Hand-over after the visit to the machine builder

The customer builds machine-tool feed axes and needs an AC servo motor with a holding brake and an absolute encoder. It drives a ball screw, a pulley or a gearbox directly from its shaft. They take 6,000 a year. It is a middle-priced product: cost matters, but not ahead of bearing life.

**Rating**
- 2 kW: 9.55 N m at 2,000 rpm continuous in 40 °C air, 28.65 N m for seconds, 3,000 rpm at most.
- Their 220 V class three-phase drive gives 12.5 A continuous and 40 A peak.
- With power off, the motor must hold 20 N m. The drive's brake output is 24 V, 1 A.
- The drive reads a 20-bit serial absolute encoder on 5 V.

**Fit to the machine**
- Four M12 socket-head screws on a 200 mm circle, put in from the motor's side; pilot 114.3 h7.
- Shaft 35 h6, tip 79 mm from the mounting face, 73 mm usable, key 10 x 8 x 63, M12 thread in the end.
- Existing cables: nine-pin shell 24 power plug, seventeen-pin shell 20 encoder plug.
- Behind the mounting face, at most 225 mm long and 200 mm wide. Without plugs, nothing higher than 160 mm above the shaft's axis.
- At most 20 kg, so that one fitter can lift it.

**Duty**
- 1,176 N across the middle of the usable shaft together with 490 N along it, for 15,000 hours at 2,000 rpm.
- Coolant splash: IP65 with the plugs on.
- The brake must be replaceable with the motor still bolted to the machine.

**Our side**
We are a motor works. The volume pays for dedicated tools, but not for a new winding line: the winding shop keeps its needle winders, with a 3.5 mm needle. Final assembly has no soldering stations.

# The design

**What the shaft and the drive ask**

The side load acts 42.5 mm in front of the mounting face. With bearing centres 15 and 138 mm behind it, the front bearing carries 1,176 x 180.5 / 123 = 1,730 N and the rear one 550 N. Bending is worst at the front circlip groove, 37.5 mm across: 1,176 N x 48.5 mm gives about 11 MPa before the notch effect. Five times that for the notch is 55 MPa, against some 250 MPa of fatigue strength in C45, and peak torque adds only 3 MPa of shear. The shaft is strong enough, so bearing life decides.

I wind for 0.85 N m per ampere. Rated torque then takes 11.2 A and peak torque 33.7 A with cold magnets. They lose some 0.12% of their flux per kelvin, so 80 K of warming makes it 12.4 and 37.3 A. At 3,000 rpm the motor generates 0.85 / √3 x 314 = 154 V between lines, which leaves a 220 V drive room to push current.

**A square body between the machine's bolts**

A round body that clears the M12 heads could be 180 mm across. Round the stator's 164 mm seat that leaves an 8 mm wall, too thin for M8 threads. A square of 180 mm with notched corners has metal beside each notch for screws 93 mm from the axis, and a flat top for the power connector. The notch roots have a radius of 10 mm about each mounting bolt, so an 18 mm head has 1 mm of room.

This outline is constant over 128 mm, so the housing is extruded in 6063-T6, sawn and bored. The extrusion gives grooves and four lightening holes without machining. A die-cast housing would need draft over that length and thick corners.

**Twelve coils that a needle can wind**

Wound segments joined into a ring would fill the slots better, but need the winding line we won't buy. A distributed winding has ends that cross and stand far out, and only 18 mm lies between stack and brake. I use twelve slots, ten poles and one coil on each tooth. The turns stand under 8 mm beyond the stack.

The slot mouth is 4.4 mm, or 4.04 mm inside the 0.18 mm aramid paper, and passes the 3.5 mm needle. Each coil has 50 turns of 1.18 mm wire. Neighbours are in series and opposite pairs in parallel, so a phase has 0.12 ohm and loses 3 x 11.2² x 0.12 = 45 W in all when cold. A ring-shaped board joins the 24 coil ends.

The stack is 50 mm of 0.5 mm sheet, stamped in M400-50A. At peak torque the pull on the bore is 28.65 / (2π x 0.0485² x 0.05) = 39 kPa.

**Holding steel sheets in an aluminium housing**

Through-bolts need 5.5 mm holes, half of the 11.1 mm from slot floor to rim behind each tooth. I shrink the stack in instead, 0.25 mm oversize. At 180 °C the bore grows by about 0.6 mm and the stack drops to a sloping shoulder.

The grip fades with heat. Aluminium gains about 0.002 mm per kelvin on steel at this diameter, so a nominal fit lets go near 150 °C and the loosest near 110 °C. The shrink also distorts the housing's ends, so the front spigot is made 0.08 mm over its free seat and the rear one 0.06 mm under.

A loose stack that turns more than 18 degrees reverses the torque, and the axis can run away. So a 4 mm pin, pressed through the housing's wall, stands in one of the notches behind the teeth. Peak torque puts 28.65 / 0.0813 = 352 N on it, or 28 MPa in shear. The pin sits in the root of a corner notch, where the wall is 8 mm thick. The shrink loads the thinnest wall, 6 mm, to an estimated 145 MPa, so the 8 mm wall carries 109 MPa. The hole takes 4 mm of the 50 mm that grip the stack, which raises that to 109 x 50 / 46 = 118 MPa. The hole's rim sees about three times 109 MPa and yields once. At the tightest fit, 0.325 mm, the thinnest wall gets 189 MPa, over the 170 MPa yield strength guaranteed for such profiles.

**A rotor in two rows**

Twenty neodymium segments are bonded on an 86 mm core of stamped sheets. Ten poles and twelve slots cog every 6 degrees, so the two rows stand 3 degrees apart and oppose each other. One sheet, turned over for the rear half, makes both. At 3,000 rpm a 17.3 g magnet pulls with about 77 N on its bond; a 0.3 mm glass wrap backs that up. The running gap is 0.7 mm.

The C45 shaft is turned and ground. Two stainless rings close the core and take balancing putty.

**One bearing fixed, one free**

The front bearing is a sealed 6208. With 490 N of pull and 180 N of preload its equivalent load is about 2.2 kN. Against a catalogue rating of 30.7 kN that gives some 2,700 million turns, or about 22,000 hours at 2,000 rpm. A shoulder and a screwed keeper hold its outer ring; a collar and a circlip hold its inner ring.

The rear 6206 slides under a wave washer, because housing and shaft grow differently. An aluminium seat 60 K warmer would open by 0.05 mm on the 80 mm ring. Both bearings therefore sit in pressed-in C45 sleeves, bored to size in their castings.

**The brake round the rear bearing's boss**

A bought spring-applied brake, 140 mm across and 35 mm long, fits over the boss of the rear bearing. Placed in front of the boss it would make the motor 14 mm longer. That still fits, but takes most of the spare length and gives nothing back.

Six springs of 125 N press a disc lined on both faces at a mean radius of 49.5 mm. With friction of 0.35 that is 2 x 0.35 x 750 x 0.0495 = 26 N m; the unit is rated at 25 N m. The disc's teeth leave 64.8 mm free, so it passes over the 62 mm bearing to its hub.

**An encoder that follows the shaft**

The bought encoder sits on a 1:10 taper. A rigid bracket would load its bearing whenever the shaft moves in its play. A stamped leaf spring with two crossed pairs of links lets the body follow and stops it turning. I estimate that the body rings above 1,500 Hz. An M5 forcing thread releases the taper.

**Castings, leads and seals**

Flange, rear shield, encoder cover and connector block are die-cast in A380: their ribs, bosses and fins would be costly to mill, and the volume pays for dies. Fits, sealing lands and earth contacts are machined and stay unpainted.

Three phase leads and two brake leads rise through a grommet into the connector block. The earth lead has its own screw on a bare spot of the housing. Both receptacles arrive as bench-soldered harnesses, and latching or keyed plugs join them to the motor. A lip seal closes the shaft, O-rings the three spigots, and flat gaskets the block and receptacles.

**Order of work and brake service**

The stack's pin is pressed into the housing with a heat-proof retaining compound, which also seals its hole. The wound, varnished stator is then shrunk in, with a notch over the pin. The front bearing and its keeper go into the flange while a driver still reaches the screws; then the rotor is pressed in, and the unit enters the stator from the front. The power block follows, and its phase plug is latched through the open rear.

The brake leads let the rear shield stand 40 mm off for plugging. The brake is released with 24 V and the shaft turned until the disc slides on its hub. Encoder and cover follow.

For brake service the cover, encoder and rear shield come off backwards and the flange stays bolted. The axis must be propped or clamped first, because nothing in the motor holds its load once the brake is off; the service instructions open with that. The front bearing alone then holds the rotor against its magnets' side pull, so the fitter steadies the shaft's end while the shield goes back, and sets the encoder's zero again. With the axis held, the shaft can't be turned to let the disc onto its hub; the fitter releases the brake and turns the shield a little instead, before its dowel enters.

**Check against the brief**

- Rated and peak torque: met on current with cold magnets, 11.2 of 12.5 A and 33.7 of 40 A; not shown warm, where friction, iron loss and saturation must be worked out, and turns added if needed. Continuous heating in 40 °C air: to be tested.
- 3,000 rpm: met on no-load voltage, 154 of 220 V.
- Holding torque: met, 25 N m for 20. Brake supply: met, 20 W or 0.83 of 1 A.
- Encoder: met, 20 bits, serial, 5 V.
- Shaft loads and life: met by calculation for the bearings' fatigue life, about 22,000 hours for 15,000; the life of their grease and of the lip seal is to be tested.
- Machine interface: met, 200 mm circle, pilot 114.3 h7, shaft 35 h6, key 10 x 8 x 63, M12. Cables: shells and pin counts match; the buyer must confirm pin order and encoder protocol.
- Size: met, 203.1 of 225 mm long, 180 of 200 mm wide, 140.6 of 160 mm above the axis.
- Mass: met, 17.5 of 20 kg.
- IP65: to be tested.
- Brake service on the machine: access met, as the flange stays bolted; refitting the shield against the magnets' side pull is to be tested.
- Needle winding, and no soldering in final assembly: met.
- Cost: not costed.

There are four weak spots, and all stay open. The loosest stator fit lets go at about 110 °C, below what class F wire allows, and there is no temperature sensor, so the drive must work out the heat from the current; the buyer must say whether theirs trips in time, or a sensor must be added. Past that heat only the pin keeps the stack from turning, and the stack can shift by the pin's play, 0.2 mm either way. The tightest shrink loads the housing's thinnest wall to an estimated 189 MPa, with small spots that yield once, the rim of the pin's hole among them; the recess in the housing's sides must be shallower or the sheets' tolerance closer. The inner phase plug is rated at 23 A, so peak current must stay short; its maker must confirm the peak, or a larger plug go in. If the leaf spring breaks, the encoder's body can turn and the axis can run away too, so the spring's life under reversing side load must be tested before release.

design.py (build123d, millimetres) builds the pieces and their assembly, and ends with product, the parts list, where each made piece names the folder of its shop programs. Its other words: bodies: what moves as one, the first standing still; joins: how the copies of a body hold; joints: a tree, each at 0 in the pose drawn; after: joints that move first; flexible: thin and springy; stops: copies that meet at the end of a range; springs: their two ends; cables: drawn only; order: each copy with the way it comes from, and how far; show: about six seconds of the product at work; stands: false if it is held, hung or bolted down; mounted: what a wall, door or bench holds; in_place: wound, tied or threaded where it sits; yearly: how many are made in a year; spec: the ratings, loads, sizes and flows of such a product; drives: what moves each axis; tools: tool points with their payload; tolerances: datums, sizes and fits that matter, by piece. Part 1 of 3:

FILE: design.py
"""Flange-mounted AC servo motor: 180 mm frame, 2 kW, 9.55 N m at 2,000 rpm, with holding brake and serial encoder.

Round pieces are built about z, with +z toward the shaft's tip and +y up. Names that end in _Z are places along the
shaft, measured from the mounting face. Sections are lists of (radius, z), or (radius, z, corner radius).
"""

import math

from build123d import *


# ---------------------------------------------------------------- outside
FRAME = 180
BODY_LENGTH = 203.1
AXIS_HEIGHT = FRAME / 2

FLANGE_T = 20
FLANGE_CORNER = 20
FLANGE_DRAFT = 2
MOUNT_PCD, MOUNT_HOLE = 200, 13.5  # four M12 bolts of the driven machine
PILOT_D, PILOT_BAND, PILOT_H = 114.28, (-0.015, 0.02), 4  # 114.3 h7
RECESS = (39, 42.5, 49, 52)  # radii of the ring-shaped dish in the pilot
RECESS_FLOOR = -0.5

HOUSING_L = 128
NOTCH = 60.7  # the corner notches begin here and clear the mounting bolts
NOTCH_ROOT, LOBE_CORNER = 10, 5
STRIP_MOUTH, STRIP_FLOOR, STRIP_DEPTH = 42, 32, 2
GROOVE_W, GROOVE_FIRST, GROOVE_PITCH, GROOVE_DEPTH = 5, 28.5, 10, 3
GROOVES = (2, 3)  # toward the body screw of that side, and away from it
BODY_SCREW = (-78, 51)  # the first of four, in a pinwheel
BODY_SCREW_HOLE, BODY_SCREW_SINK, BODY_SCREW_SUNK = 9, 15, 9
LOCK_WASHER_D, LOCK_WASHER_T = {3: 5.6, 4: 7, 8: 12.7}, {3: 1, 4: 1.2, 8: 2}  # DIN 7980, by thread

SHIELD_T = 8
FIN_PITCH, FIN_FIRST, FINS = 18, 126, 17
FIN_IN, FIN_OUT, FIN_H, FIN_TIP, FIN_ROOT = 60, 80, 28, 2.2, 5.5
SEAT_D, SEAT_H = 111, 7  # the ring that the cover stands on

COVER_D, COVER_EDGE, COVER_WALL, COVER_FLANGE_T = 92, 3, 3, 4
COVER_SCREW_R, COVER_SCREW_FIRST = 51.5, 30
PEDESTAL_W, PEDESTAL_TOP, PEDESTAL_AT = 39, 61.5, 20

BLOCK_Z = -124
BLOCK_L, BLOCK_W, BLOCK_FOOT_T, BLOCK_CORNER = 48, 61, 5, 2.5
TOWER_W, BLOCK_H, BLOCK_WALL = 47, 25.2, 3
BLOCK_SCREWS = (28.6, 51)
FLUTE_R, HUMP_R, HUMP_EDGE = 3.6, 7.5, 3.5
RAIL_W = 1.3  # two bare rails under the foot seat on the housing: they earth the block and set its gasket's squeeze

LABEL_L, LABEL_W, LABEL_T, LABEL_CORNER, LABEL_Z = 28, 52, 0.2, 1.5, -72

SHAFT_D, SHAFT_BAND, SHAFT_TIP, SHAFT_USABLE = 34.99, (-0.006, 0.01), 79, 73  # 35 h6
KEY_W, KEY_H, KEYWAY_DEPTH, KEYWAY_L = 10, 8, 5, 63  # DIN 6885
KEYWAY_W = 9.98  # N9: the keys are a tight fit
END_THREAD, END_THREAD_L = 12, 25

# MIL-DTL-5015 box receptacles, shells 24 and 20: flange, hole spacing, thread, barrel's height, back's diameter, holes
POWER_SHELL = (44.5, 34.9, 38.1, 20.6, 34.5, 3.7)
SIGNAL_SHELL = (38.1, 29.4, 31.75, 19, 28, 3.2)
SHELL_FLANGE_T, SHELL_BACK, SHELL_PITCH, CUP_L = 3.2, 8, 25.4 / 18, 5
PHASE_PIN_PITCH, SMALL_PIN_PITCH, PIN_ROWS = 9.5, 7.7, 9
SIGNAL_PIN_RINGS = ((9.6, 12), (4.3, 5))
POWER_PINS_SUNK, SIGNAL_PINS_SUNK = 2, 7  # their tips, under the barrel's rim
SERRATED = (3.2, 6, 0.6, 9)  # DIN 6798 A, M3: bore, outside, height when tight, teeth

# ---------------------------------------------------------------- casting and fits
STOCK = 0.5  # on cast faces that are machined
DRAFT_OUT, DRAFT_IN, DRAFT_DEEP, DRAFT_SHORT = 1.5, 3, 2.5, 5
CAST_R = 1
TOOL_R = 0.4  # root of turned shoulders
LEAD_IN = 0.8
UNDERCUT_W, UNDERCUT_DEPTH, UNDERCUT_RAMP = 2, 0.2, 15  # DIN 509 E 0.4 x 0.2, at each ground shoulder
SPIGOT_L, COVER_PLAY = 6, 0.1
# The shrunk-in stator opens the housing's front seat by 0.11, closes the rear one by 0.04 and leaves both a little oval: the spigots are sized for that, as transition fits
FRONT_OVER, REAR_PLAY = 0.08, 0.06  # against the free seats
SPIGOT_BAND, SEAT_POSITION = 0.015, 0.02  # plus and minus on the spigots and the housing's seats, and the zone of those seats' axes
BRAKE_PLAY = 0.1  # the bearing's sleeve swells the boss by half of this
O_RING_GROOVE = {2: (2.5, 1.6), 1.5: (2, 1.2)}  # cord: width and depth, for a squeeze of a fifth
GASKET_T, GASKET_SET = 1, 0.8
PITCH = {3: 0.5, 4: 0.7, 5: 0.8, 8: 1.25, 12: 1.75}
TAP_DRILL = {3: 2.5, 4: 3.3, 5: 4.2, 8: 6.8, 12: 10.2}
CLEARANCE = {3: 3.4, 4: 4.5, 5: 5.5}
TAP_DEPTH = {"keeper": 10.5, "body": 19, "brake": 8.8, "cover": 7.2, "small": 7, "earth": 8.3, "encoder": 10}
DOWEL_D, DOWEL_L, DOWEL_OUT, DOWEL_AT = 4, 10, 4, (-56, 85)  # clocks both shields on the housing
DOWEL_SLIP, DOWEL_SLIP_DEPTH = 4.2, 5

# ---------------------------------------------------------------- stator: 12 slots
SHEET, SHEETS = 0.5, 100
STACK = SHEET * SHEETS
STACK_FRONT_Z = -39
STATOR_SEAT, STATOR_BORE = 164, 97
STATOR_SHRINK = 0.25  # goes in with the housing at 180 C, and stays tight to 150 C
STATOR_BAND = 0.06  # plus and minus on the sheets' outside
STACK_PIN_L, STACK_PIN_TIP, STACK_PIN_TURN = 8, 80.5, -45  # keeps a hot, loose stack from turning: length, radius of its inner end, and angle, in the root of a corner notch
SLOTS, FIRST_TOOTH = 12, 15
TOOTH_W, SHOE_BACK, SLOT_FLOOR, SLOT_MOUTH = 15, 51, 71, 4.4  # the mouth passes a winding needle of 3.5
PAPER_T, PAPER_SHORT = 0.18, 1.5  # lines each slot from end to end, and ends this far short of the bore
LINER, LINER_PLAY, LINER_L, LINER_DRAFT, END_CAP = 0.8, 0.2, 24.5, 0.5, 1.6  # the bobbins slide in over the paper
INNER_CHEEK, OUTER_CHEEK = (49.7, 7, 11.3), (73.2, 12, 18.1)  # radius of the back, height over the stack, half width
PEG_AT, PEG_D, PEG_H = 71.6, 2, 2.4
WIRE_D, WIRE_PITCH = 1.18, 1.25
TURNS = (1, 2, 2, 3, 3, 3, 4, 4, 4, 4, 5, 5, 5, 5)  # in each row, from the bore outward: 50, and a lane as wide as the slot's mouth
COIL_END, COIL_END_H = (60, 6.5), 15
BOARD_ID, BOARD_OD, BOARD_T = 100, 159, 1.6
COIL_END_HOLE, PEG_HOLE = 1.5, 2.3
PHASE_SOCKET_R, PHASE_SOCKET_TURN, LEAD_HOLE = 76, 30, 1.8  # on the board, this far round from the top

# ---------------------------------------------------------------- rotor: 10 poles
POLES, STAGGER = 10, 3
CORE_D, CORE_SEAT, CORE_PRESS = 86, 48, 0.07
CORE_BAND = 0.04  # plus and minus on the sheets' bore: every sheet is tight on the h6 seat
CORE_HOLE, CORE_HOLE_R = 11, 33  # under each pole, against inertia
TONGUE_W, TONGUE_H, CORE_KEYWAY_DEPTH = 9.9, 2.5, 3  # drives each sheet and clocks its poles
MAGNET_T, MAGNET_EDGE, MAGNET_GAP, MAGNET_L = 4.5, 1.5, 1.6, 24.8
SPACER_H = 0.8  # ribs on the core between the magnets
WRAP_T = 0.3
RING_D, RING_T, RING_HOLE, RING_HOLE_R = 92, 3.04, 6, 35.5
COLLAR_D = 52

# ---------------------------------------------------------------- bearings and seal
FRONT_BEARING, FRONT_BEARING_Z = (40, 80, 18), -24  # 6208; its rear face
REAR_BEARING, REAR_BEARING_Z = (30, 62, 16), -146  # 6206; its rear face
BEARING_PRESS, JOURNAL_BANDS = 0.01, ((-0.008, 0.003), (-0.008, 0.001))  # k5, front and rear
# Steel sleeves line both seats. Pressing closes them unevenly, so each bore is sized last, in its casting and true to the spigot: H6 in front, G6 at the rear, where the bearing slides
BEARING_SLEEVE_WALL, BEARING_SLEEVE_PRESS, BEARING_SLEEVE_OVER = 2, 0.1, (0.01, 0.02)  # the last: finished bore over the bearing, front and rear
BEARING_SEAT_BAND, SLEEVE_LEAD = 0.009, 1.2  # plus and minus on that bore; length of the chamfer at each of its ends
SEAL, SEAL_Z = (40, 62, 7), 3.5  # DIN 3760 AS; its air side
SEAL_LIP_D, BEARING_SHOULDER_D = 56, 72
FRONT_CLIP = (37.5, 1.75, 1.85, 6, 4.4, 5.6)  # DIN 471 40: groove, thickness, slot, lug, back, gap
HUB_CLIP = (33, 1.5, 1.6, 5.6, 3.9, 5)  # DIN 471 35
WAVE_WASHER = (52.3, 61.6, 0.7, 2.8)  # bore, outside, sheet, working height; 5.5 high when free, 180 N
KEEPER_ID, KEEPER_OD, KEEPER_T, KEEPER_SCREW_R = 71, 108, 3.04, 46.5
KEEPER_NIP = 0.2  # the outer ring stands this much over the flange's boss, so that the keeper clamps it
FRONT_SPIGOT, REAR_SPIGOT, COVER_SPIGOT, COVER_SPIGOT_L = 165, 162, 89, 5
FLANGE_WEB, FLANGE_BOSS_R, SHIELD_WEB, RIB_T, RIBS, FLANGE_RIB_FIRST = 3.6, 45.5, 4, 3.2, 6, 15
LUG_D = {4: 8, 5: 10}  # round a tapped hole
SPIGOT_WALL = 3.8
MOAT_W, MOAT_DEPTH, CHANNEL_W, CHANNEL_DEPTH = 4.4, 15, 2.8, 8  # the flange is cored from behind, outside its spigot too
CRESCENT_R, CRESCENT_W, CRESCENT_SPAN, SCREW_RELIEF_D, MOAT_BAY = 13.2, 5.4, 162, 10.6, (-71.8, 58.2)
CORE_PIN_D, PIN_LEAN = 3.9, 0.6  # lead of an M5 hole; what a core pin tapers by
VOID_D = 12  # lightens the housing's four lobes that have no screw
LEAD_WAY, LEAD_WAY_AT = (30, 20), -3  # oval opening under the connector block
GROMMET_WALL, GROMMET_L, GROMMET_LIP, GROMMET_BARB = 1, 10.2, (1.5, 0.8), 0.5

# ---------------------------------------------------------------- holding brake, 25 N m
BRAKE_Z, BRAKE_OD, BRAKE_BORE, BRAKE_BODY_T = -142, 140, 74, 21
BRAKE_GAP, ARMATURE_T, DISC_T, END_PLATE_T = 0.2, 5, 5, 3.8
BRAKE_COIL_IN, BRAKE_COIL_OUT, BRAKE_COIL_DEPTH = 44, 57, 16
BRAKE_SCREW_R, BRAKE_SCREW_SEAT, SLEEVE_D, PLATE_BORE, DISC_D = 63.5, 12.5, 9, 77, 117  # the sleeves keep the loose disc within 1 of the middle
SPRING_D, SPRING_WIRE, SPRING_POCKET = 8, 1.4, 15  # six of 125 N, 20.7 long when free
BRAKE_SOCKET_AT, BRAKE_SOCKET_TURN, BRAKE_FLAT = 12, 105, 0.5  # on a flat of the rim: height over the brake's back, and angle from the top
HUB_Z, HUB_L, HUB_TEETH_L, HUB_SEAT, HUB_NECK = -120, 24, 12, 35, 52
HUB_MODULE, HUB_TEETH, HUB_BACKLASH = 2, 34, 0.2
HUB_CONE, TOOTH_LEAD = 5, 0.8  # the hub's cone centres the disc, whose teeth are pointed by this much on each flank
HUB_KEY_L, HUB_KEYWAY, HUB_KEYWAY_W = 22, 3.3, 10.02

# ---------------------------------------------------------------- encoder
ENCODER_D, ENCODER_L, ENCODER_HUB_D, ENCODER_HUB_L = 48, 24, 17, 21
ENCODER_PAD, ENCODER_FLOOR, ENCODER_BOARD_AT, ENCODER_SCREW_R, TRACK_R = 0.8, 10, 14, 20, 17
FORCING_THREAD = 5  # in the hub: the centre screw passes through it, and an M5 in its place pushes the hub off the taper
POST_R, POST_D = 33, 7
LEAF_T, LEAF_ID, LEAF_W, LEAF_EYE, LEAF_SWING = 0.46, 23, 62, 7.4, 6
LEAF_LINK, LEAF_REACH, LEAF_GAP, LEAF_EAR = 0.9, 18, 1.3, 4  # a link's width and reach, the gap beside it, and the ear that it ends on
NECK_D, TAPER_D, TAPER_Z, TAPER_L, TAPER = 20, 12, -162, 18, 1 / 10
PLUG_AT, PLUG_PITCH = 18.5, 2

# ---------------------------------------------------------------- inner plugs and earth
PHASE_PLUG, BRAKE_PLUG = (3, 5.7, 7, 12, 8, 1.5), (2, 3, 5, 9, 6, 0.7)  # ways, pitch, thickness, socket's length, plug's grip, pin
SOCKET_WALL, SOCKET_FLOOR, PLUG_PLAY, PLUG_KEY_W = 1, 2, 0.1, 1.4
LATCH_W, LATCH_T, LATCH_BARB, LATCH_AT = 3, 1, 0.6, 5
EARTH_AT, EARTH_TURN, EARTH_SPOT_D, EARTH_SPOT = 20.5, 45, 9, 0.2  # the terminal lies on a bare spot face
LUG, LUG_CRANK = (4.3, 8, 1.6, 14, 4.2, 7), 0.4  # ring terminal: hole, palm, thickness, reach, tube, crimp; its neck stands off the housing

# ---------------------------------------------------------------- sizes that follow
SHIELD_Z = -FLANGE_T - HOUSING_L
COVER_Z = SHIELD_Z - SHIELD_T - SEAT_H
COVER_L = BODY_LENGTH + COVER_Z
LEAF_Z = COVER_Z - COVER_SPIGOT_L
ENCODER_Z = LEAF_Z - LEAF_T
STACK_REAR_Z = STACK_FRONT_Z - STACK
BOARD_Z = STACK_REAR_Z - OUTER_CHEEK[1]
ROW_L, ROW_ANGLES = STACK / 2, (90 - STAGGER / 2, 90 + STAGGER / 2)  # the rear and the front row of magnets
KEEPER_FACE_Z = FRONT_BEARING_Z + KEEPER_NIP
ARMATURE_AT = BRAKE_BODY_T + BRAKE_GAP
DISC_AT = ARMATURE_AT + ARMATURE_T
END_PLATE_AT = DISC_AT + DISC_T
SHAFT_END_Z = TAPER_Z - TAPER_L
FRONT_SEAT_R, REAR_SEAT_R = (bearing[1] / 2 + BEARING_SLEEVE_WALL for bearing in (FRONT_BEARING, REAR_BEARING))
UP, DOWN = (Align.CENTER, Align.CENTER, Align.MIN), (Align.CENTER, Align.CENTER, Align.MAX)
BACKWARD = Rot(0, 180, 0)


def turn(point, angle):
    c, s = math.cos(math.radians(angle)), math.sin(math.radians(angle))
    return point[0] * c - point[1] * s, point[0] * s + point[1] * c


def circle_of(radius, count, first=0):
    return [turn((radius, 0), first + 360 * k / count) for k in range(count)]


def corners_of(length, width):
    return [(i * length / 2, j * width / 2) for i, j in ((1, 1), (-1, 1), (-1, -1), (1, -1))]


def lean(depth, draft):
    return depth * math.tan(math.radians(draft))


def ways_of(connector):
    count, pitch = connector[:2]
    return [(k - (count - 1) / 2) * pitch for k in range(count)]


MOUNT_HOLES = circle_of(MOUNT_PCD / 2, 4, 45)
BODY_SCREWS = [turn(BODY_SCREW, 90 * k) for k in range(4)]
KEEPER_SCREWS = circle_of(KEEPER_SCREW_R, 3, FLANGE_RIB_FIRST + 180 / RIBS)
BRAKE_SCREWS = circle_of(BRAKE_SCREW_R, 3)
BRAKE_SLEEVES = circle_of(BRAKE_SCREW_R, 3, 60)
BRAKE_SPRINGS = circle_of(BRAKE_SCREW_R, 6, 30)
COVER_SCREWS = circle_of(COVER_SCREW_R, 3, COVER_SCREW_FIRST)
POSTS = circle_of(POST_R, 2)
ENCODER_SCREWS = circle_of(ENCODER_SCREW_R, 2, 90)
TEETH = [FIRST_TOOTH + 360 * k / SLOTS for k in range(SLOTS)]
COIL_ENDS = [turn((COIL_END[0], side * COIL_END[1]), a) for a in TEETH for side in (-1, 1)]
PEGS = [turn((PEG_AT, 0), a) for a in TEETH]
LEAD_PADS = [turn((x, PHASE_SOCKET_R), PHASE_SOCKET_TURN) for x in ways_of(PHASE_PLUG)]  # U, V, W
PHASE_PINS = [(k * PHASE_PIN_PITCH, 0) for k in (-1, 0, 1)]  # D, E, F
SMALL_PINS = [(k * SMALL_PIN_PITCH, row * PIN_ROWS) for row in (-1, 1) for k in (-1, 0, 1)]  # A, B, C and G, H, I
SIGNAL_PINS = [p for radius, count in SIGNAL_PIN_RINGS for p in circle_of(radius, count, 90)]


# ================================================================ sketches and features that several pieces share
def outline(points, plane=Plane.XY):
    """A closed outline; a third number rounds that corner."""
    area = sum(a[0] * b[1] - b[0] * a[1] for a, b in zip(points, [*points[1:], points[0]]))
    with BuildSketch() as flat:
        Polygon(*[p[:2] for p in (points if area > 0 else points[::-1])], align=None)
        for radius in sorted({p[2] for p in points if len(p) > 2}, reverse=True):
            spots = [Vector(p[:2]) for p in points if p[2:] == (radius,)]
            fillet([v for v in flat.vertices() if any((Vector(v) - s).length < 1e-6 for s in spots)], radius)
    return plane * flat.sketch.face()


def section(points):
    return outline(points, Plane.XZ)


def drilled(size, depth):
    """A drilled hole with its 140 degree point, from z = 0 down."""
    with BuildPart() as hole:
        revolve(section([(0, 0), (size / 2, 0), (size / 2, -depth), (0, -depth - lean(size / 2, 20))]), Axis.Z)
    return hole.part


def drill_depth(size, depth):
    return round(depth + 1.6 * PITCH[size], 1)


def tapped(size, depth):
    """A blind tapped hole with its lead-in, from z = 0 down."""
    with BuildPart() as hole:
        add(drilled(TAP_DRILL[size], drill_depth(size, depth)))
        revolve(section([(0, 0), (size / 2 + 0.2, 0), (size / 2, -0.2), (size / 2, -depth), (0, -depth)]), Axis.Z)
    return hole.part


def o_ring_groove(diameter, cord, middle):
    width, depth = O_RING_GROOVE[cord]
    floor = diameter / 2 - depth
    return section([(floor, middle - width / 2), (floor + 2 * depth, middle - width / 2), (floor + 2 * depth, middle + width / 2), (floor, middle + width / 2)])


def pocket(inner, outer, depth, draft, lugs):
    """One cored bay between two ribs, from z = 0 down, between 0 and 60 degrees."""
    with BuildPart() as bay:
        with BuildSketch() as mouth:
            Circle(outer)
            Circle(inner, mode=Mode.SUBTRACT)
            Polygon((0, 0), (2 * outer, 0), turn((2 * outer, 0), 360 / RIBS), align=None, mode=Mode.INTERSECT)
            with PolarLocations(outer / 2, RIBS):
                Rectangle(2 * outer, RIB_T, mode=Mode.SUBTRACT)
            for spot, size in lugs:
                with Locations(spot):
                    Circle(size / 2, mode=Mode.SUBTRACT)
            fillet(mouth.vertices(), 2.5)
        extrude(amount=-depth, taper=draft)
        fillet(bay.faces().sort_by(Axis.Z)[0].edges(), CAST_R)
    return bay.part


def bays(inner, outer, depth, draft, spots, lug):
    """All six bays, which leave a lug at each of three spots."""
    step = 360 / RIBS
    pair = [pocket(inner, outer, depth, draft, [(turn(p, -k * step), lug) for p in spots]) for k in range(2)]
    return [Rot(0, 0, k * step) * pair[k % 2] for k in range(RIBS)]


def cross_outline(inset=0):
    """The housing's outline without its grooves: a square with four notched corners."""
    side, notch = FRAME / 2 - inset, NOTCH - inset
    quarter = [((side, notch), LOBE_CORNER), ((notch, notch), NOTCH_ROOT), ((notch, side), LOBE_CORNER)]
    return [(*turn(p, 90 * k), r) for k in range(4) for p, r in quarter]


# ================================================================ front flange; origin on the mounting face
BEARING_FLOOR_Z = FRONT_BEARING_Z + FRONT_BEARING[2]
SEAL_FLOOR_Z = SEAL_Z - SEAL[2]
FLANGE_FACE = [(0.7 * FRAME, 0), (PILOT_D / 2, 0, TOOL_R), (PILOT_D / 2, PILOT_H - STOCK), (PILOT_D / 2 - STOCK, PILOT_H), (RECESS[3] - 2, PILOT_H)]
FLANGE_SEAL_SEAT = [(SEAL[1] / 2 + 0.7, SEAL_Z + STOCK), (SEAL[1] / 2, SEAL_Z - 1), (SEAL[1] / 2, SEAL_FLOOR_Z, TOOL_R), (SEAL_LIP_D / 2 - 1, SEAL_FLOOR_Z)]
FLANGE_BACK = [(0.7 * FRAME, -FLANGE_T), ((FRONT_SPIGOT + FRONT_OVER) / 2, -FLANGE_T, TOOL_R), ((FRONT_SPIGOT + FRONT_OVER) / 2, -FLANGE_T - SPIGOT_L + LEAD_IN),
               ((FRONT_SPIGOT + FRONT_OVER) / 2 - STOCK, -FLANGE_T - SPIGOT_L), (FRONT_SPIGOT / 2 - SPIGOT_WALL - 1, -FLANGE_T - SPIGOT_L)]
FLANGE_BEARING_SEAT = [(FRONT_SEAT_R + STOCK, KEEPER_FACE_Z), (FRONT_SEAT_R, KEEPER_FACE_Z + LEAD_IN), (FRONT_SEAT_R, BEARING_FLOOR_Z, TOOL_R), (BEARING_SHOULDER_D / 2 - 1, BEARING_FLOOR_Z)]
FLANGE_O_RING_Z = -FLANGE_T - SPIGOT_L / 2
FLANGE_PARTING, PINS_MEET = -FLANGE_T - STOCK, STOCK - BODY_SCREW_SUNK


def flange_hollows():
    """What is cored outside the spigot, from z = 0 up: a moat that the housing covers, and a crescent round each mounting hole."""
    inner, grow = FRONT_SPIGOT / 2 + 2 * STOCK, lean(MOAT_DEPTH, DRAFT_DEEP)
    screw_angle = math.degrees(math.atan2(BODY_SCREW[1], BODY_SCREW[0]))
    toward_rim = [turn((RIB_T - FRAME / 2, BODY_SCREW[1]), 90 * k) for k in range(4)]
    with BuildPart() as hollows:
        extrude(outline(cross_outline(RIB_T)), MOAT_DEPTH, taper=DRAFT_DEEP)
        Cone(inner + MOAT_W, inner + MOAT_W - grow, MOAT_DEPTH, align=UP)
        for spots, radius in (([(0, 0)], inner), (BODY_SCREWS + toward_rim, BODY_SCREW_SINK / 2 + 2.3), ([DOWEL_AT], DOWEL_D)):
            with Locations(*spots):
                Cone(radius, radius + grow, MOAT_DEPTH, align=UP, mode=Mode.SUBTRACT)
        with PolarLocations(inner + 1.5, 4, screw_angle):
            Cone(BODY_SCREW_SINK / 2 - STOCK, BODY_SCREW_SINK / 2 - STOCK + grow, MOAT_DEPTH, align=UP, mode=Mode.SUBTRACT)
        # past the screws' bosses the moat is a shallow channel
        with BuildSketch():
            for k in range(4):
                SlotArc(CenterArc((0, 0), inner + 0.1 + CHANNEL_W / 2, screw_angle + 90 * k - 8, 16, mode=Mode.PRIVATE), CHANNEL_W)
        extrude(amount=CHANNEL_DEPTH, taper=DRAFT_IN + 0.5)
        for spots, size in ((BODY_SCREWS, SCREW_RELIEF_D), ([turn(MOAT_BAY, 90 * k) for k in range(4)], MOAT_W + 0.6)):
            with Locations(*spots):
                Cone(size / 2, size / 2 - PIN_LEAN, CHANNEL_DEPTH, align=UP)
        with BuildSketch():
            for k, hole in enumerate(MOUNT_HOLES):
                SlotArc(CenterArc(hole, CRESCENT_R, 45 + 90 * k - CRESCENT_SPAN / 2, CRESCENT_SPAN, mode=Mode.PRIVATE), CRESCENT_W)
        extrude(amount=MOAT_DEPTH, taper=DRAFT_DEEP)
    return hollows.part


def flange_casting():
    spigot, boss_top, pilot = FRONT_SPIGOT / 2 + STOCK, FRONT_BEARING_Z - STOCK, PILOT_D / 2 + STOCK
    spigot_top, inside = FLANGE_PARTING - SPIGOT_L, FRONT_SPIGOT / 2 - SPIGOT_WALL
    seat, seal, lip = FRONT_SEAT_R - STOCK / 2, SEAL[1] / 2 - STOCK / 2, SEAL_LIP_D / 2
    with BuildPart() as casting:
        with BuildSketch(Plane.XY.offset(FLANGE_PARTING)):
            RectangleRounded(FRAME, FRAME, FLANGE_CORNER)
        extrude(amount=FLANGE_T + 2 * STOCK, taper=FLANGE_DRAFT)
        revolve(section([(0, 0), (pilot + 2, 0), (pilot + 2, STOCK), (pilot + lean(PILOT_H, DRAFT_SHORT), STOCK, CAST_R), (pilot, PILOT_H + STOCK), (0, PILOT_H + STOCK)]), Axis.Z)
        revolve(section([(0, -FLANGE_T), (0, boss_top), (KEEPER_OD / 2 - 1, boss_top), (KEEPER_OD / 2, boss_top + 1), (inside, boss_top + 1), (inside + STOCK / 2, spigot_top), (spigot, spigot_top),
                         (spigot + lean(SPIGOT_L, DRAFT_IN), FLANGE_PARTING), (spigot + lean(SPIGOT_L, DRAFT_IN), -FLANGE_T)]), Axis.Z)
        # the dish in the pilot, and the seal's seat
        revolve(section([(RECESS[3] + STOCK, PILOT_H + STOCK), (RECESS[2], RECESS_FLOOR, CAST_R), (RECESS[1], RECESS_FLOOR, CAST_R), (RECESS[0], SEAL_Z, CAST_R),
                         (seal, SEAL_Z), (seal - lean(SEAL[2], 4), SEAL_FLOOR_Z + STOCK, CAST_R), (lip, SEAL_FLOOR_Z + STOCK),
                         (lip + STOCK / 2, BEARING_FLOOR_Z + STOCK), (seal + 1.5, BEARING_FLOOR_Z + STOCK), (seal + 3, SEAL_FLOOR_Z),
                         (BEARING_SHOULDER_D / 2 - STOCK, SEAL_FLOOR_Z, CAST_R), (BEARING_SHOULDER_D / 2, BEARING_FLOOR_Z - STOCK), (seat - lean(FRONT_BEARING[2], 2.3), BEARING_FLOOR_Z - STOCK, CAST_R), (seat, boss_top),
                         (0, boss_top), (0, PILOT_H + STOCK)]), Axis.Z, mode=Mode.SUBTRACT)
        # six bays between ribs
        with Locations(Pos(0, 0, boss_top) * Rot(0, 0, FLANGE_RIB_FIRST) * Rot(180, 0, 0)):
            add(bays(FLANGE_BOSS_R, inside - 0.1, -boss_top - FLANGE_WEB, DRAFT_DEEP, circle_of(KEEPER_SCREW_R, 3, -180 / RIBS), LUG_D[4]), mode=Mode.SUBTRACT)
        with Locations((0, 0, FLANGE_PARTING)):
            add(flange_hollows(), mode=Mode.SUBTRACT)
        # cored leads of the mounting holes, of the screw holes and of their sinks; pins from both sides meet
        for spots, front, back in ((MOUNT_HOLES, MOUNT_HOLE, MOUNT_HOLE), (BODY_SCREWS, BODY_SCREW_SINK, BODY_SCREW_HOLE)):
            with Locations(*[(x, y, PINS_MEET) for x, y in spots]):
                Cone((front - STOCK) / 2 - PIN_LEAN, (front - STOCK) / 2, STOCK - PINS_MEET, align=UP, mode=Mode.SUBTRACT)
                Cone((back - STOCK) / 2, (back - STOCK) / 2 - PIN_LEAN, PINS_MEET - FLANGE_PARTING, align=DOWN, mode=Mode.SUBTRACT)
    return casting.part


def make_front_flange():
    far = 2 * FLANGE_T
    with BuildPart() as flange:
        add(flange_casting())
        revolve(section([*FLANGE_FACE, (FLANGE_FACE[-1][0], far), (FLANGE_FACE[0][0], far)]), Axis.Z, mode=Mode.SUBTRACT)
        revolve(section([*FLANGE_SEAL_SEAT, (FLANGE_SEAL_SEAT[-1][0], SEAL_Z + STOCK)]), Axis.Z, mode=Mode.SUBTRACT)
        revolve(section([*FLANGE_BACK, (FLANGE_BACK[-1][0], -far), (FLANGE_BACK[0][0], -far)]), Axis.Z, mode=Mode.SUBTRACT)
        revolve(section([(KEEPER_OD / 2, KEEPER_FACE_Z), *FLANGE_BEARING_SEAT, (FLANGE_BEARING_SEAT[-1][0], -far), (KEEPER_OD / 2, -far)]), Axis.Z, mode=Mode.SUBTRACT)
        revolve(o_ring_groove(FRONT_SPIGOT, 2, FLANGE_O_RING_Z), Axis.Z, mode=Mode.SUBTRACT)
        with Locations(*MOUNT_HOLES):
            CounterSinkHole(MOUNT_HOLE / 2, MOUNT_HOLE / 2 + 0.3, far, 90)
        with Locations(*BODY_SCREWS):
            CounterBoreHole(BODY_SCREW_HOLE / 2, BODY_SCREW_SINK / 2, BODY_SCREW_SUNK, far)
        with Locations(*[Location((x, y, KEEPER_FACE_Z), (180, 0, 0)) for x, y in KEEPER_SCREWS]):
            add(tapped(4, TAP_DEPTH["keeper"]), mode=Mode.SUBTRACT)
        with Locations(Location((*DOWEL_AT, -FLANGE_T), (180, 0, 0))):
            add(drilled(DOWEL_SLIP, DOWEL_SLIP_DEPTH), mode=Mode.SUBTRACT)
    return flange.part


# ================================================================ housing; origin on its front end
STATOR_SHOULDER = STACK_REAR_Z + FLANGE_T
SHOULDER_L = 1  # the shoulder slopes, so that the seat needs no relief and grips every sheet
EXTRUDED_BORE = REAR_SPIGOT - 2
HOUSING_BORE = [(FRONT_SPIGOT / 2 + STOCK, 0), (FRONT_SPIGOT / 2, -1.2), (FRONT_SPIGOT / 2, -SPIGOT_L - 1), (STATOR_SEAT / 2, -SPIGOT_L - 3),
                (STATOR_SEAT / 2, STATOR_SHOULDER), (REAR_SPIGOT / 2, STATOR_SHOULDER - SHOULDER_L), (REAR_SPIGOT / 2, -HOUSING_L + 1.2),
                (REAR_SPIGOT / 2 + STOCK, -HOUSING_L)]
BLOCK_ON_HOUSING = Plane((0, FRAME / 2, BLOCK_Z + FLANGE_T), x_dir=(0, 0, 1), z_dir=(0, 1, 0))
VOIDS = [turn((BODY_SCREW[0], -BODY_SCREW[1] + 3), 90 * k) for k in range(4)]
STACK_PIN = Rot(0, 0, STACK_PIN_TURN) * Location((STACK_PIN_TIP, 0, STACK_REAR_Z + STACK / 2), (0, 90, 0))  # measured from the mounting face; points outward


def housing_section():
    """The extrusion. The underside is plain like the top."""
    side = -FRAME / 2
    floor, edge = side + GROOVE_DEPTH, 0.6
    middles = [GROOVE_FIRST + k * GROOVE_PITCH for k in range(GROOVES[0])][::-1] + [-GROOVE_FIRST - k * GROOVE_PITCH for k in range(GROOVES[1])]
    grooves = [[(side, y + GROOVE_W / 2, edge), (floor, y + GROOVE_W / 2, edge), (floor, y - GROOVE_W / 2, edge), (side, y - GROOVE_W / 2, edge)] for y in middles]
    strip = [(side, STRIP_MOUTH / 2, 2), (side + STRIP_DEPTH, STRIP_FLOOR / 2, 2), (side + STRIP_DEPTH, -STRIP_FLOOR / 2, 2), (side, -STRIP_MOUTH / 2, 2)]
    cross = cross_outline()
    half = cross[:6] + sum(grooves[:GROOVES[0]], []) + strip + sum(grooves[GROOVES[0]:], [])
    with BuildSketch() as profile:
        add(outline(half + [(-x, -y, r) for x, y, r in half]))
        Circle(EXTRUDED_BORE / 2, mode=Mode.SUBTRACT)
        with Locations(*VOIDS):
            Circle(VOID_D / 2, mode=Mode.SUBTRACT)
    return profile.sketch


def make_housing():
    ends = (Pos(0, 0, 0), Pos(0, 0, -HOUSING_L) * Rot(180, 0, 0))
    with BuildPart() as housing:
        extrude(housing_section(), HOUSING_L, dir=(0, 0, -1))
        revolve(section([(0, 0), *HOUSING_BORE, (0, -HOUSING_L)]), Axis.Z, mode=Mode.SUBTRACT)
        with Locations(*[Pos(x, y) * end for x, y in BODY_SCREWS for end in ends]):
            add(tapped(8, TAP_DEPTH["body"]), mode=Mode.SUBTRACT)
        with Locations(*[Pos(*DOWEL_AT) * end for end in ends]):
            add(drilled(DOWEL_D - 0.2, DOWEL_L - DOWEL_OUT + 1), mode=Mode.SUBTRACT)
            Hole(DOWEL_D / 2 - 0.01, DOWEL_L - DOWEL_OUT)
        with BuildSketch(BLOCK_ON_HOUSING):
            with Locations((0, LEAD_WAY_AT)):
                SlotOverall(*LEAD_WAY)
        extrude(amount=-FLANGE_T, mode=Mode.SUBTRACT)
        with Locations(*[BLOCK_ON_HOUSING.location * Pos(x, y) for x, y in corners_of(*BLOCK_SCREWS)]):
            add(tapped(3, TAP_DEPTH["small"]), mode=Mode.SUBTRACT)
        with Locations(BLOCK_ON_HOUSING.location * Pos(0, EARTH_AT, -EARTH_SPOT)):
            Cylinder(EARTH_SPOT_D / 2, EARTH_SPOT, align=UP, mode=Mode.SUBTRACT)
            add(tapped(4, TAP_DEPTH["earth"]), mode=Mode.SUBTRACT)
        with Locations(Pos(0, 0, FLANGE_T) * STACK_PIN):
            Cylinder(DOWEL_D / 2 - 0.01, 2 * STACK_PIN_L, align=UP, mode=Mode.SUBTRACT)
    return housing.part


# ================================================================ rear shield; origin on the face against the housing
BRAKE_SEAT = BRAKE_Z - SHIELD_Z
WASHER_FLOOR = REAR_BEARING_Z - SHIELD_Z - WAVE_WASHER[3]
BOSS_TOP = REAR_BEARING_Z - SHIELD_Z + REAR_BEARING[2] + 2
COVER_SEAT, POST_TOP = COVER_Z - SHIELD_Z, LEAF_Z - SHIELD_Z
SHAFT_WAY_D, DISH_R = 42, 35
SHIELD_FACE = [(0.62 * FRAME, 0), ((REAR_SPIGOT - REAR_PLAY) / 2, 0, TOOL_R), ((REAR_SPIGOT - REAR_PLAY) / 2, SPIGOT_L - LEAD_IN), ((REAR_SPIGOT - REAR_PLAY) / 2 - STOCK, SPIGOT_L),
               ((BRAKE_BORE - BRAKE_PLAY) / 2, BRAKE_SEAT, TOOL_R),
               ((BRAKE_BORE - BRAKE_PLAY) / 2, BOSS_TOP - LEAD_IN), ((BRAKE_BORE - BRAKE_PLAY) / 2 - STOCK, BOSS_TOP)]
SHIELD_BEARING_SEAT = [(REAR_SEAT_R + STOCK, BOSS_TOP), (REAR_SEAT_R, BOSS_TOP - 1.2), (REAR_SEAT_R, WASHER_FLOOR, TOOL_R / 2), (SHAFT_WAY_D / 2 - 1, WASHER_FLOOR)]
SHIELD_BACK = [(SEAT_D / 2 + STOCK, COVER_SEAT), ((COVER_SPIGOT - COVER_PLAY) / 2, COVER_SEAT), ((COVER_SPIGOT - COVER_PLAY) / 2, POST_TOP + STOCK),
               ((COVER_SPIGOT - COVER_PLAY) / 2 - STOCK, POST_TOP), (POST_R - POST_D, POST_TOP)]
SHIELD_O_RING_Z, COVER_O_RING_Z = SPIGOT_L / 2, COVER_SEAT - 2.4


def fin():
    """One cooling fin, along x, standing down from the plate."""
    grow = (FIN_ROOT - FIN_TIP) / 2
    with BuildPart() as blade:
        with BuildSketch():
            with Locations(((FIN_IN + FIN_OUT) / 2, 0)):
                RectangleRounded(FIN_OUT - FIN_IN + 2 * grow, FIN_ROOT, grow + 0.9)
        extrude(amount=-FIN_H, taper=math.degrees(math.atan(grow / FIN_H)))
        fillet(blade.faces().sort_by(Axis.Z)[0].edges(), 0.7)
    return blade.part


def finned(plate):
    with BuildPart() as shield:
        add(plate)
        with Locations(*[Pos(0, 0, -SHIELD_T) * Rot(0, 0, FIN_FIRST + k * FIN_PITCH) for k in range(FINS)]):
            add(fin())
        back = shield.faces().filter_by_position(Axis.Z, -SHIELD_T - 0.01, -SHIELD_T + 0.01).sort_by(SortBy.AREA)[-1]
        fillet([e for e in back.edges() if math.hypot(e.center().X, e.center().Y) < FIN_OUT + 4], 0.8)
    return shield.part


def shield_casting():
    """The casting, before its fins."""
    spigot, boss, seat = REAR_SPIGOT / 2 + STOCK, BRAKE_BORE / 2 + STOCK / 2, REAR_SEAT_R - STOCK / 2
    top, ring, lip = SPIGOT_L + STOCK, COVER_SEAT - STOCK, COVER_SPIGOT / 2 + STOCK
    floor = WASHER_FLOOR - SHIELD_WEB
    with BuildPart() as casting:
        extrude(outline(cross_outline(), Plane.XY.offset(STOCK)), -SHIELD_T - STOCK, taper=DRAFT_OUT)
        # inside: spigot, brake seat and bearing boss
        revolve(section([(0, 0), (spigot + 2, 0), (spigot + 2, STOCK), (spigot + lean(SPIGOT_L, DRAFT_IN), STOCK, CAST_R), (spigot, top),
                         (boss + lean(BOSS_TOP - BRAKE_SEAT, 2), BRAKE_SEAT + STOCK), (boss, BOSS_TOP + STOCK), (0, BOSS_TOP + STOCK)]), Axis.Z)
        # outside: the cover's seat and spigot
        revolve(section([(0, -SHIELD_T), (SEAT_D / 2 + lean(SEAT_H, DRAFT_IN), -SHIELD_T), (SEAT_D / 2, ring), (lip + lean(COVER_SPIGOT_L, DRAFT_IN), ring, CAST_R),
                         (lip, POST_TOP - STOCK), (0, POST_TOP - STOCK)]), Axis.Z)
        inside = COVER_SPIGOT / 2 - SHIELD_WEB
        revolve(section([(0, POST_TOP - STOCK), (inside, POST_TOP - STOCK), (inside - lean(COVER_SPIGOT_L, DRAFT_SHORT), COVER_SEAT, CAST_R), (DISH_R, COVER_SEAT, CAST_R),
                         (DISH_R - lean(floor - COVER_SEAT, 4), floor, 2 * CAST_R), (SHAFT_WAY_D / 2 + lean(SHIELD_WEB, DRAFT_SHORT), floor), (SHAFT_WAY_D / 2, WASHER_FLOOR + STOCK),
                         (seat - lean(BOSS_TOP - WASHER_FLOOR, 2.2), WASHER_FLOOR + STOCK, CAST_R), (seat, BOSS_TOP + STOCK), (0, BOSS_TOP + STOCK)]), Axis.Z, mode=Mode.SUBTRACT)
        with Locations(*[(x, y, POST_TOP - STOCK) for x, y in POSTS]):
            Cone(POST_D / 2, POST_D / 2 + lean(floor - POST_TOP + 1, 2), floor - POST_TOP + 1, align=UP)
        with Locations((0, 0, top)):
            add(bays(boss + 0.8, REAR_SPIGOT / 2 - SPIGOT_WALL, top + SHIELD_T - SHIELD_WEB, DRAFT_IN, BRAKE_SCREWS, LUG_D[5]), mode=Mode.SUBTRACT)
            add(bays(boss + 0.8, SEAT_D / 2 - SHIELD_WEB + STOCK, top - COVER_SEAT - SHIELD_WEB, DRAFT_IN, COVER_SCREWS, LUG_D[4]), mode=Mode.SUBTRACT)
            with Locations(*BRAKE_SCREWS):
                Cone(CORE_PIN_D / 2 - PIN_LEAN, CORE_PIN_D / 2, TAP_DEPTH["brake"], align=DOWN, mode=Mode.SUBTRACT)
        with Locations(*[(x, y, STOCK) for x, y in BODY_SCREWS]):
            Cone(BODY_SCREW_HOLE / 2 - STOCK / 2, BODY_SCREW_HOLE / 2 - STOCK / 2 - lean(SHIELD_T, 3.5), SHIELD_T + STOCK, align=DOWN, mode=Mode.SUBTRACT)
    return casting.part


def make_rear_shield():
    far = 2 * BOSS_TOP
    with BuildPart() as shield:
        add(shield_casting())
        revolve(section([*SHIELD_FACE, *SHIELD_BEARING_SEAT, (SHIELD_BEARING_SEAT[-1][0], far), (SHIELD_FACE[0][0], far)]), Axis.Z, mode=Mode.SUBTRACT)
        revolve(section([*SHIELD_BACK, (SHIELD_BACK[-1][0], -far), (SHIELD_BACK[0][0], -far)]), Axis.Z, mode=Mode.SUBTRACT)
        revolve(o_ring_groove(REAR_SPIGOT, 2, SHIELD_O_RING_Z), Axis.Z, mode=Mode.SUBTRACT)
        revolve(o_ring_groove(COVER_SPIGOT, 1.5, COVER_O_RING_Z), Axis.Z, mode=Mode.SUBTRACT)
        with Locations(*BODY_SCREWS):
            Hole(BODY_SCREW_HOLE / 2, far)
        with Locations(DOWEL_AT):
            add(drilled(DOWEL_SLIP, DOWEL_SLIP_DEPTH), mode=Mode.SUBTRACT)
        with Locations(*[(x, y, BRAKE_SEAT) for x, y in BRAKE_SCREWS]):
            add(tapped(5, TAP_DEPTH["brake"]), mode=Mode.SUBTRACT)
        with Locations(*[Location((x, y, COVER_SEAT), (180, 0, 0)) for x, y in COVER_SCREWS]):
            add(tapped(4, TAP_DEPTH["cover"]), mode=Mode.SUBTRACT)
        with Locations(*[Location((x, y, POST_TOP), (180, 0, 0)) for x, y in POSTS]):
            add(tapped(3, TAP_DEPTH["small"]), mode=Mode.SUBTRACT)
    return finned(shield.part)


# ================================================================ encoder cover; origin on its mouth
COVER_BORE = [(SEAT_D / 2 + 12, 0), (COVER_SPIGOT / 2 + STOCK, 0), (COVER_SPIGOT / 2, -1), (COVER_SPIGOT / 2, -COVER_SPIGOT_L), (COVER_SPIGOT / 2 - 1.5, -COVER_SPIGOT_L - 1.5)]
PEDESTAL = Plane((0, PEDESTAL_TOP, -PEDESTAL_AT), x_dir=(0, 0, 1), z_dir=(0, 1, 0))
PEDESTAL_WAY, COVER_DRAFT = PEDESTAL_W - 4.6, 1
SCALLOP_R = 4.9  # room for the screw heads and their driver


def cover_room():
    mouth = COVER_SPIGOT / 2 - STOCK / 2
    depth = COVER_L - COVER_WALL
    with BuildPart() as room:
        revolve(section([(0, STOCK), (mouth, STOCK), (mouth - lean(depth, 1.8), -depth, 1.5 * CAST_R), (0, -depth)]), Axis.Z)
    return room.part


def pedestal_way():
    depth = PEDESTAL_TOP - COVER_D / 2 + 10
    with BuildPart() as way:
        with Locations(PEDESTAL.offset(STOCK).location):
            Cone(PEDESTAL_WAY / 2 - lean(depth, 2.2), PEDESTAL_WAY / 2, depth, align=DOWN)
    return way.part


def cover_casting():
    grow = lean(COVER_L, COVER_DRAFT)
    with BuildPart() as casting:
        with BuildSketch(Plane.XY.offset(STOCK)) as mouth:
            Circle(COVER_D / 2 + grow)
            Rectangle(PEDESTAL_W + 2 * grow, PEDESTAL_TOP + 10, align=(Align.CENTER, Align.MIN))
            fillet([v for v in mouth.vertices() if COVER_D / 4 < v.Y < PEDESTAL_TOP], 2)
        extrude(amount=-COVER_L - STOCK, taper=COVER_DRAFT)
        end = casting.faces().sort_by(Axis.Z)[0]
        fillet([e for e in end.edges() if e.center().Y < PEDESTAL_TOP], COVER_EDGE / 2)
        split(bisect_by=PEDESTAL.offset(STOCK), keep=Keep.BOTTOM)
        with BuildSketch(Plane.XY.offset(STOCK)):
            Circle(SEAT_D / 2 + STOCK / 2)
        extrude(amount=-COVER_FLANGE_T - STOCK, taper=DRAFT_IN)
        with Locations(*[(x, y, -COVER_FLANGE_T) for x, y in COVER_SCREWS]):
            Cone(SCALLOP_R + lean(COVER_L, 0.6), SCALLOP_R, COVER_L, align=DOWN, mode=Mode.SUBTRACT)
        add(cover_room(), mode=Mode.SUBTRACT)
        add(pedestal_way(), mode=Mode.SUBTRACT)
    return casting.part


def make_encoder_cover():
    with BuildPart() as cover:
        add(cover_casting())
        revolve(section([*COVER_BORE, (COVER_BORE[-1][0], 5), (COVER_BORE[0][0], 5)]), Axis.Z, mode=Mode.SUBTRACT)
        split(bisect_by=PEDESTAL, keep=Keep.BOTTOM)
        with Locations(*COVER_SCREWS):
            Hole(CLEARANCE[4] / 2, COVER_FLANGE_T + 1)
        with Locations(*[PEDESTAL.location * Pos(x, y) for x, y in corners_of(SIGNAL_SHELL[1], SIGNAL_SHELL[1])]):
            add(tapped(3, TAP_DEPTH["small"]), mode=Mode.SUBTRACT)
    return cover.part


# ================================================================ connector block; origin under its foot, z up, x along the shaft
HUMP_ROOM = (HUMP_R - 2.2, BLOCK_W / 2 - 4)  # half width and reach of the niche for the earth screw
BETWEEN_RAILS = BLOCK_W - 2 * RAIL_W


def vault(width, length, foot, height, edge):
    """A ridge across the block, with rounded edges."""
    with BuildPart() as ridge:
        with BuildSketch(Plane.XY.offset(foot)):
            Rectangle(width, length)
        extrude(amount=height, taper=DRAFT_IN)
        fillet(ridge.faces().sort_by(Axis.Z)[-1].edges(), edge)
    return ridge.part


def block_room():
    """The hollow that the leads rise through, with a column in each corner for the receptacle's screws."""
    with BuildPart() as room:
        with BuildSketch(Plane.XY.offset(-STOCK)) as mouth:
            Rectangle(BLOCK_L - 2 * BLOCK_WALL - 1, TOWER_W - 2 * BLOCK_WALL)
            with Locations(*corners_of(POWER_SHELL[1] + 5, POWER_SHELL[1] + 5)):
                Circle(5.8, mode=Mode.SUBTRACT)
            fillet(mouth.vertices(), 2)
        extrude(amount=BLOCK_H + 2 * STOCK, taper=2.1)
        add(vault(2 * HUMP_ROOM[0], 2 * HUMP_ROOM[1], -STOCK, STOCK + BLOCK_FOOT_T + HUMP_ROOM[0] - 0.5, HUMP_EDGE / 2))
    return room.part


def block_casting():
    rise = BLOCK_H + 2 * STOCK
    with BuildPart() as casting:
        with BuildSketch(Plane.XY.offset(-STOCK)):
            RectangleRounded(BLOCK_L, BLOCK_W, BLOCK_CORNER)
        extrude(amount=BLOCK_FOOT_T + STOCK, taper=DRAFT_OUT)
        with BuildSketch(Plane.XY.offset(-STOCK)):
            RectangleRounded(BLOCK_L, TOWER_W + 1, BLOCK_CORNER)
        extrude(amount=rise, taper=DRAFT_OUT)
        with Locations(*[(x, y, BLOCK_FOOT_T) for x, y in corners_of(*BLOCK_SCREWS)]):
            Cone(FLUTE_R - 0.4, FLUTE_R + 0.3, rise, align=UP, mode=Mode.SUBTRACT)
        add(vault(2 * HUMP_R, BLOCK_W - 2, BLOCK_FOOT_T, HUMP_R, HUMP_EDGE))
        with BuildSketch(Plane.XY.offset(-STOCK)):
            RectangleRounded(BLOCK_L, BLOCK_W, BLOCK_CORNER)
            Rectangle(BLOCK_L, BETWEEN_RAILS - STOCK, mode=Mode.SUBTRACT)
        extrude(amount=-GASKET_SET, taper=DRAFT_IN)
        add(block_room(), mode=Mode.SUBTRACT)
    return casting.part


def make_connector_block():
    with BuildPart() as block:
        add(block_casting())
        split(bisect_by=Plane.XY.offset(-GASKET_SET), keep=Keep.TOP)
        Box(2 * BLOCK_L, BETWEEN_RAILS, GASKET_T, align=DOWN, mode=Mode.SUBTRACT)
        split(bisect_by=Plane.XY.offset(BLOCK_H), keep=Keep.BOTTOM)
        with Locations(*corners_of(*BLOCK_SCREWS)):
            Hole(CLEARANCE[3] / 2, BLOCK_FOOT_T + 1)
        with Locations(*[(x, y, BLOCK_H) for x, y in corners_of(POWER_SHELL[1], POWER_SHELL[1])]):
            add(tapped(3, TAP_DEPTH["small"]), mode=Mode.SUBTRACT)
    return block.part


# ================================================================ gaskets, grommet and label
BLOCK_WINDOW = [(x * i, y * j, 1.5) for i, j, way in ((1, 1, 1), (-1, 1, -1), (-1, -1, 1), (1, -1, -1))
                for x, y in [(BLOCK_L / 2 - 5, TOWER_W / 2 - 5), (HUMP_ROOM[0], TOWER_W / 2 - 5), HUMP_ROOM][::way]]
BLOCK_GASKET_W = BETWEEN_RAILS - 0.6


def make_block_gasket():
    with BuildPart() as gasket:
        with BuildSketch():
            RectangleRounded(BLOCK_L, BLOCK_GASKET_W, BLOCK_CORNER)
            add(outline(BLOCK_WINDOW), mode=Mode.SUBTRACT)
            with Locations(*corners_of(*BLOCK_SCREWS)):
                Circle(CLEARANCE[3] / 2, mode=Mode.SUBTRACT)
        extrude(amount=GASKET_T)
    return gasket.part


def shell_gasket_sizes(shell):
    """Side, corner, bore and screw holes."""
    return shell[1] + 9.6, 3, shell[4] + 0.5, 3.2

def shell_gasket(shell):
    side, corner, bore, hole = shell_gasket_sizes(shell)
    with BuildPart() as gasket:
        with BuildSketch():
            RectangleRounded(side, side, corner)
            Circle(bore / 2, mode=Mode.SUBTRACT)
            with Locations(*corners_of(shell[1], shell[1])):
                Circle(hole / 2, mode=Mode.SUBTRACT)
        extrude(amount=GASKET_T)
    return gasket.part


def make_power_gasket():
    return shell_gasket(POWER_SHELL)


def make_signal_gasket():
    return shell_gasket(SIGNAL_SHELL)


def make_grommet():
    """Lines the housing's opening for the leads; origin under its lip."""
    r, (lip, lip_t), barb_t = LEAD_WAY[1] / 2, GROMMET_LIP, 0.7
    bore, straight = r - GROMMET_WALL, LEAD_WAY[0] - LEAD_WAY[1]
    wall = [(bore, lip_t, 0.4), (r + lip, lip_t), (r + lip, 0), (r, 0), (r, -GROMMET_L), (r + GROMMET_BARB, -GROMMET_L), (r - 0.2, -GROMMET_L - barb_t), (bore, -GROMMET_L - barb_t, 0.6)]
    with BuildPart() as grommet:
        for end in (Rot(0, 0, -90) * Pos(0, straight / 2), Rot(0, 0, 90) * Pos(0, straight / 2)):
            face = end * section(wall)
            revolve(face, Axis(end.position, (0, 0, 1)), 180)
            extrude(face, straight, dir=-end.position)
    return grommet.part


def make_rating_label():
    with BuildPart() as label:
        with BuildSketch():
            RectangleRounded(LABEL_L, LABEL_W, LABEL_CORNER)
        extrude(amount=LABEL_T)
    return label.part


# ================================================================ stator
HALF_SLOT = 180 / SLOTS
STACKING_NOTCH = 4.4  # behind each tooth; lines the sheets up on the stacking rods, and clocks the stack on the arbor that lowers it into the housing. One takes the stack's pin


def slot_outline():
    """One slot, on the x axis, from inside the bore."""
    shoe = turn((SHOE_BACK, TOOTH_W / 2), -HALF_SLOT)
    root = turn((SLOT_FLOOR, TOOTH_W / 2), -HALF_SLOT)
    lip = ((SHOE_BACK - SLOT_MOUTH / 2 * math.sin(math.radians(HALF_SLOT))) / math.cos(math.radians(HALF_SLOT)), -SLOT_MOUTH / 2)
    side = [(STATOR_BORE / 2 - 2, -SLOT_MOUTH / 2), lip, shoe, root]
    return [*side, (SLOT_FLOOR / math.cos(math.radians(HALF_SLOT)), 0), *[(x, -y) for x, y in side[::-1]]]


def make_stator_lamination():
    with BuildPart() as sheet:
        with BuildSketch():
            Circle((STATOR_SEAT + STATOR_SHRINK) / 2)
            Circle(STATOR_BORE / 2, mode=Mode.SUBTRACT)
            with PolarLocations(0, SLOTS, FIRST_TOOTH + HALF_SLOT):
                add(outline(slot_outline()), mode=Mode.SUBTRACT)
            with PolarLocations(STATOR_SEAT / 2 + STOCK, SLOTS, FIRST_TOOTH):
                Rectangle(STACKING_NOTCH, STACKING_NOTCH, mode=Mode.SUBTRACT)
        extrude(amount=SHEET)
    return sheet.part


def make_slot_paper():
    """Covers shoes, flanks and floor in one piece, so that no iron is bare between a bobbin's halves; its edges turn down into the mouth."""
    slot = outline(slot_outline())
    with BuildPart() as paper:
        with BuildSketch():
            add(slot)
            offset(slot, -PAPER_T, mode=Mode.SUBTRACT)
            Circle(STATOR_BORE / 2 + PAPER_SHORT, mode=Mode.SUBTRACT)
        extrude(amount=STACK)
    return paper.part


LINER_LEAN = lean(LINER_L, LINER_DRAFT)
BOBBIN = TOOTH_W / 2 + LINER_PLAY + LINER + LINER_LEAN  # half width of what the wire is wound on


def insulator_core():
    """The tooth, its shoe and its piece of yoke as the insulator grips them: wider toward the open end."""
    shoe, floor, half, reach = SHOE_BACK + LINER_PLAY + LINER_LEAN, SLOT_FLOOR - LINER_PLAY - LINER_LEAN, TOOTH_W / 2 + LINER_PLAY + LINER_LEAN, 24
    side = [(SHOE_BACK - 6, reach), (shoe, reach), (shoe, half, 0.3), (floor, half, 0.3), (floor, reach), (SLOT_FLOOR + 7, reach)]
    with BuildPart() as iron:
        extrude(outline([*side, *[(p[0], -p[1], *p[2:]) for p in side[::-1]]], Plane.XY.offset(-LINER_L)), LINER_L, taper=LINER_DRAFT)
    return iron.part


def make_tooth_insulator():
    """Half a bobbin; origin on the motor's axis, in the stack's end face."""
    inner_face, outer_face = SHOE_BACK + LINER_PLAY + LINER + LINER_LEAN, SLOT_FLOOR - LINER_PLAY - LINER - LINER_LEAN
    with BuildPart() as insulator:
        extrude(outline([(-BOBBIN, -LINER_L), (BOBBIN, -LINER_L), (BOBBIN - LINER_LEAN, END_CAP, END_CAP), (LINER_LEAN - BOBBIN, END_CAP, END_CAP)], Plane.YZ.offset(SHOE_BACK)),
                SLOT_FLOOR - SHOE_BACK)
        for (back, height, half), face in ((INNER_CHEEK, inner_face), (OUTER_CHEEK, outer_face)):
            extrude(outline([(back, -half), (face, -half), (face, half), (back, half)], Plane.XY.offset(-LINER_L)), LINER_L + height, taper=LINER_DRAFT)
        add(insulator_core(), mode=Mode.SUBTRACT)
        with Locations((PEG_AT, 0, OUTER_CHEEK[1])):
            Cone(PEG_D / 2, PEG_D / 2 - 0.15, PEG_H, align=UP)
    return insulator.part


def make_coil():
    """50 turns round one tooth, with both ends standing up; origin on the motor's axis, in the middle of the stack."""
    first = (SHOE_BACK + SLOT_FLOOR - len(TURNS) * WIRE_PITCH) / 2
    with BuildPart() as coil:
        for row, layers in enumerate(TURNS):
            build = layers * WIRE_PITCH
            with BuildSketch(Plane.YZ.offset(first + row * WIRE_PITCH)):
                RectangleRounded(2 * (BOBBIN + build), STACK + 2 * (END_CAP + build), END_CAP + build)
            layer = extrude(amount=WIRE_PITCH, mode=Mode.PRIVATE)
            add(layer.chamfer(0.4, None, layer.edges().filter_by(Axis.X, reverse=True)))
        with BuildSketch(Plane.YZ.offset(first)):
            RectangleRounded(2 * BOBBIN, STACK + 2 * END_CAP, END_CAP)
        extrude(amount=len(TURNS) * WIRE_PITCH, mode=Mode.SUBTRACT)
        with Locations(*[(COIL_END[0], side * COIL_END[1], STACK / 2 + COIL_END_H) for side in (-1, 1)]):
            Cylinder(WIRE_D / 2, COIL_END_H - 2 * END_CAP, align=DOWN)
    return coil.part


def make_connection_board():
    with BuildPart() as board:
        with BuildSketch():
            Circle(BOARD_OD / 2)
            Circle(BOARD_ID / 2, mode=Mode.SUBTRACT)
            for spots, size in ((COIL_ENDS, COIL_END_HOLE), (PEGS, PEG_HOLE), (LEAD_PADS, LEAD_HOLE)):
                with Locations(*spots):
                    Circle(size / 2, mode=Mode.SUBTRACT)
        extrude(amount=BOARD_T)
    return board.part


# ================================================================ shaft; origin in the mounting face
JOURNAL_D, REAR_JOURNAL_D = FRONT_BEARING[0] + BEARING_PRESS, REAR_BEARING[0] + BEARING_PRESS
SHOULDER_Z = SHAFT_TIP - SHAFT_USABLE
COLLAR_Z = STACK_FRONT_Z + RING_T
CORE_END_Z = HUB_Z + HUB_L
REAR_SHOULDER_Z = REAR_BEARING_Z + REAR_BEARING[2]
HUB_JOURNAL_D = HUB_SEAT - 0.02
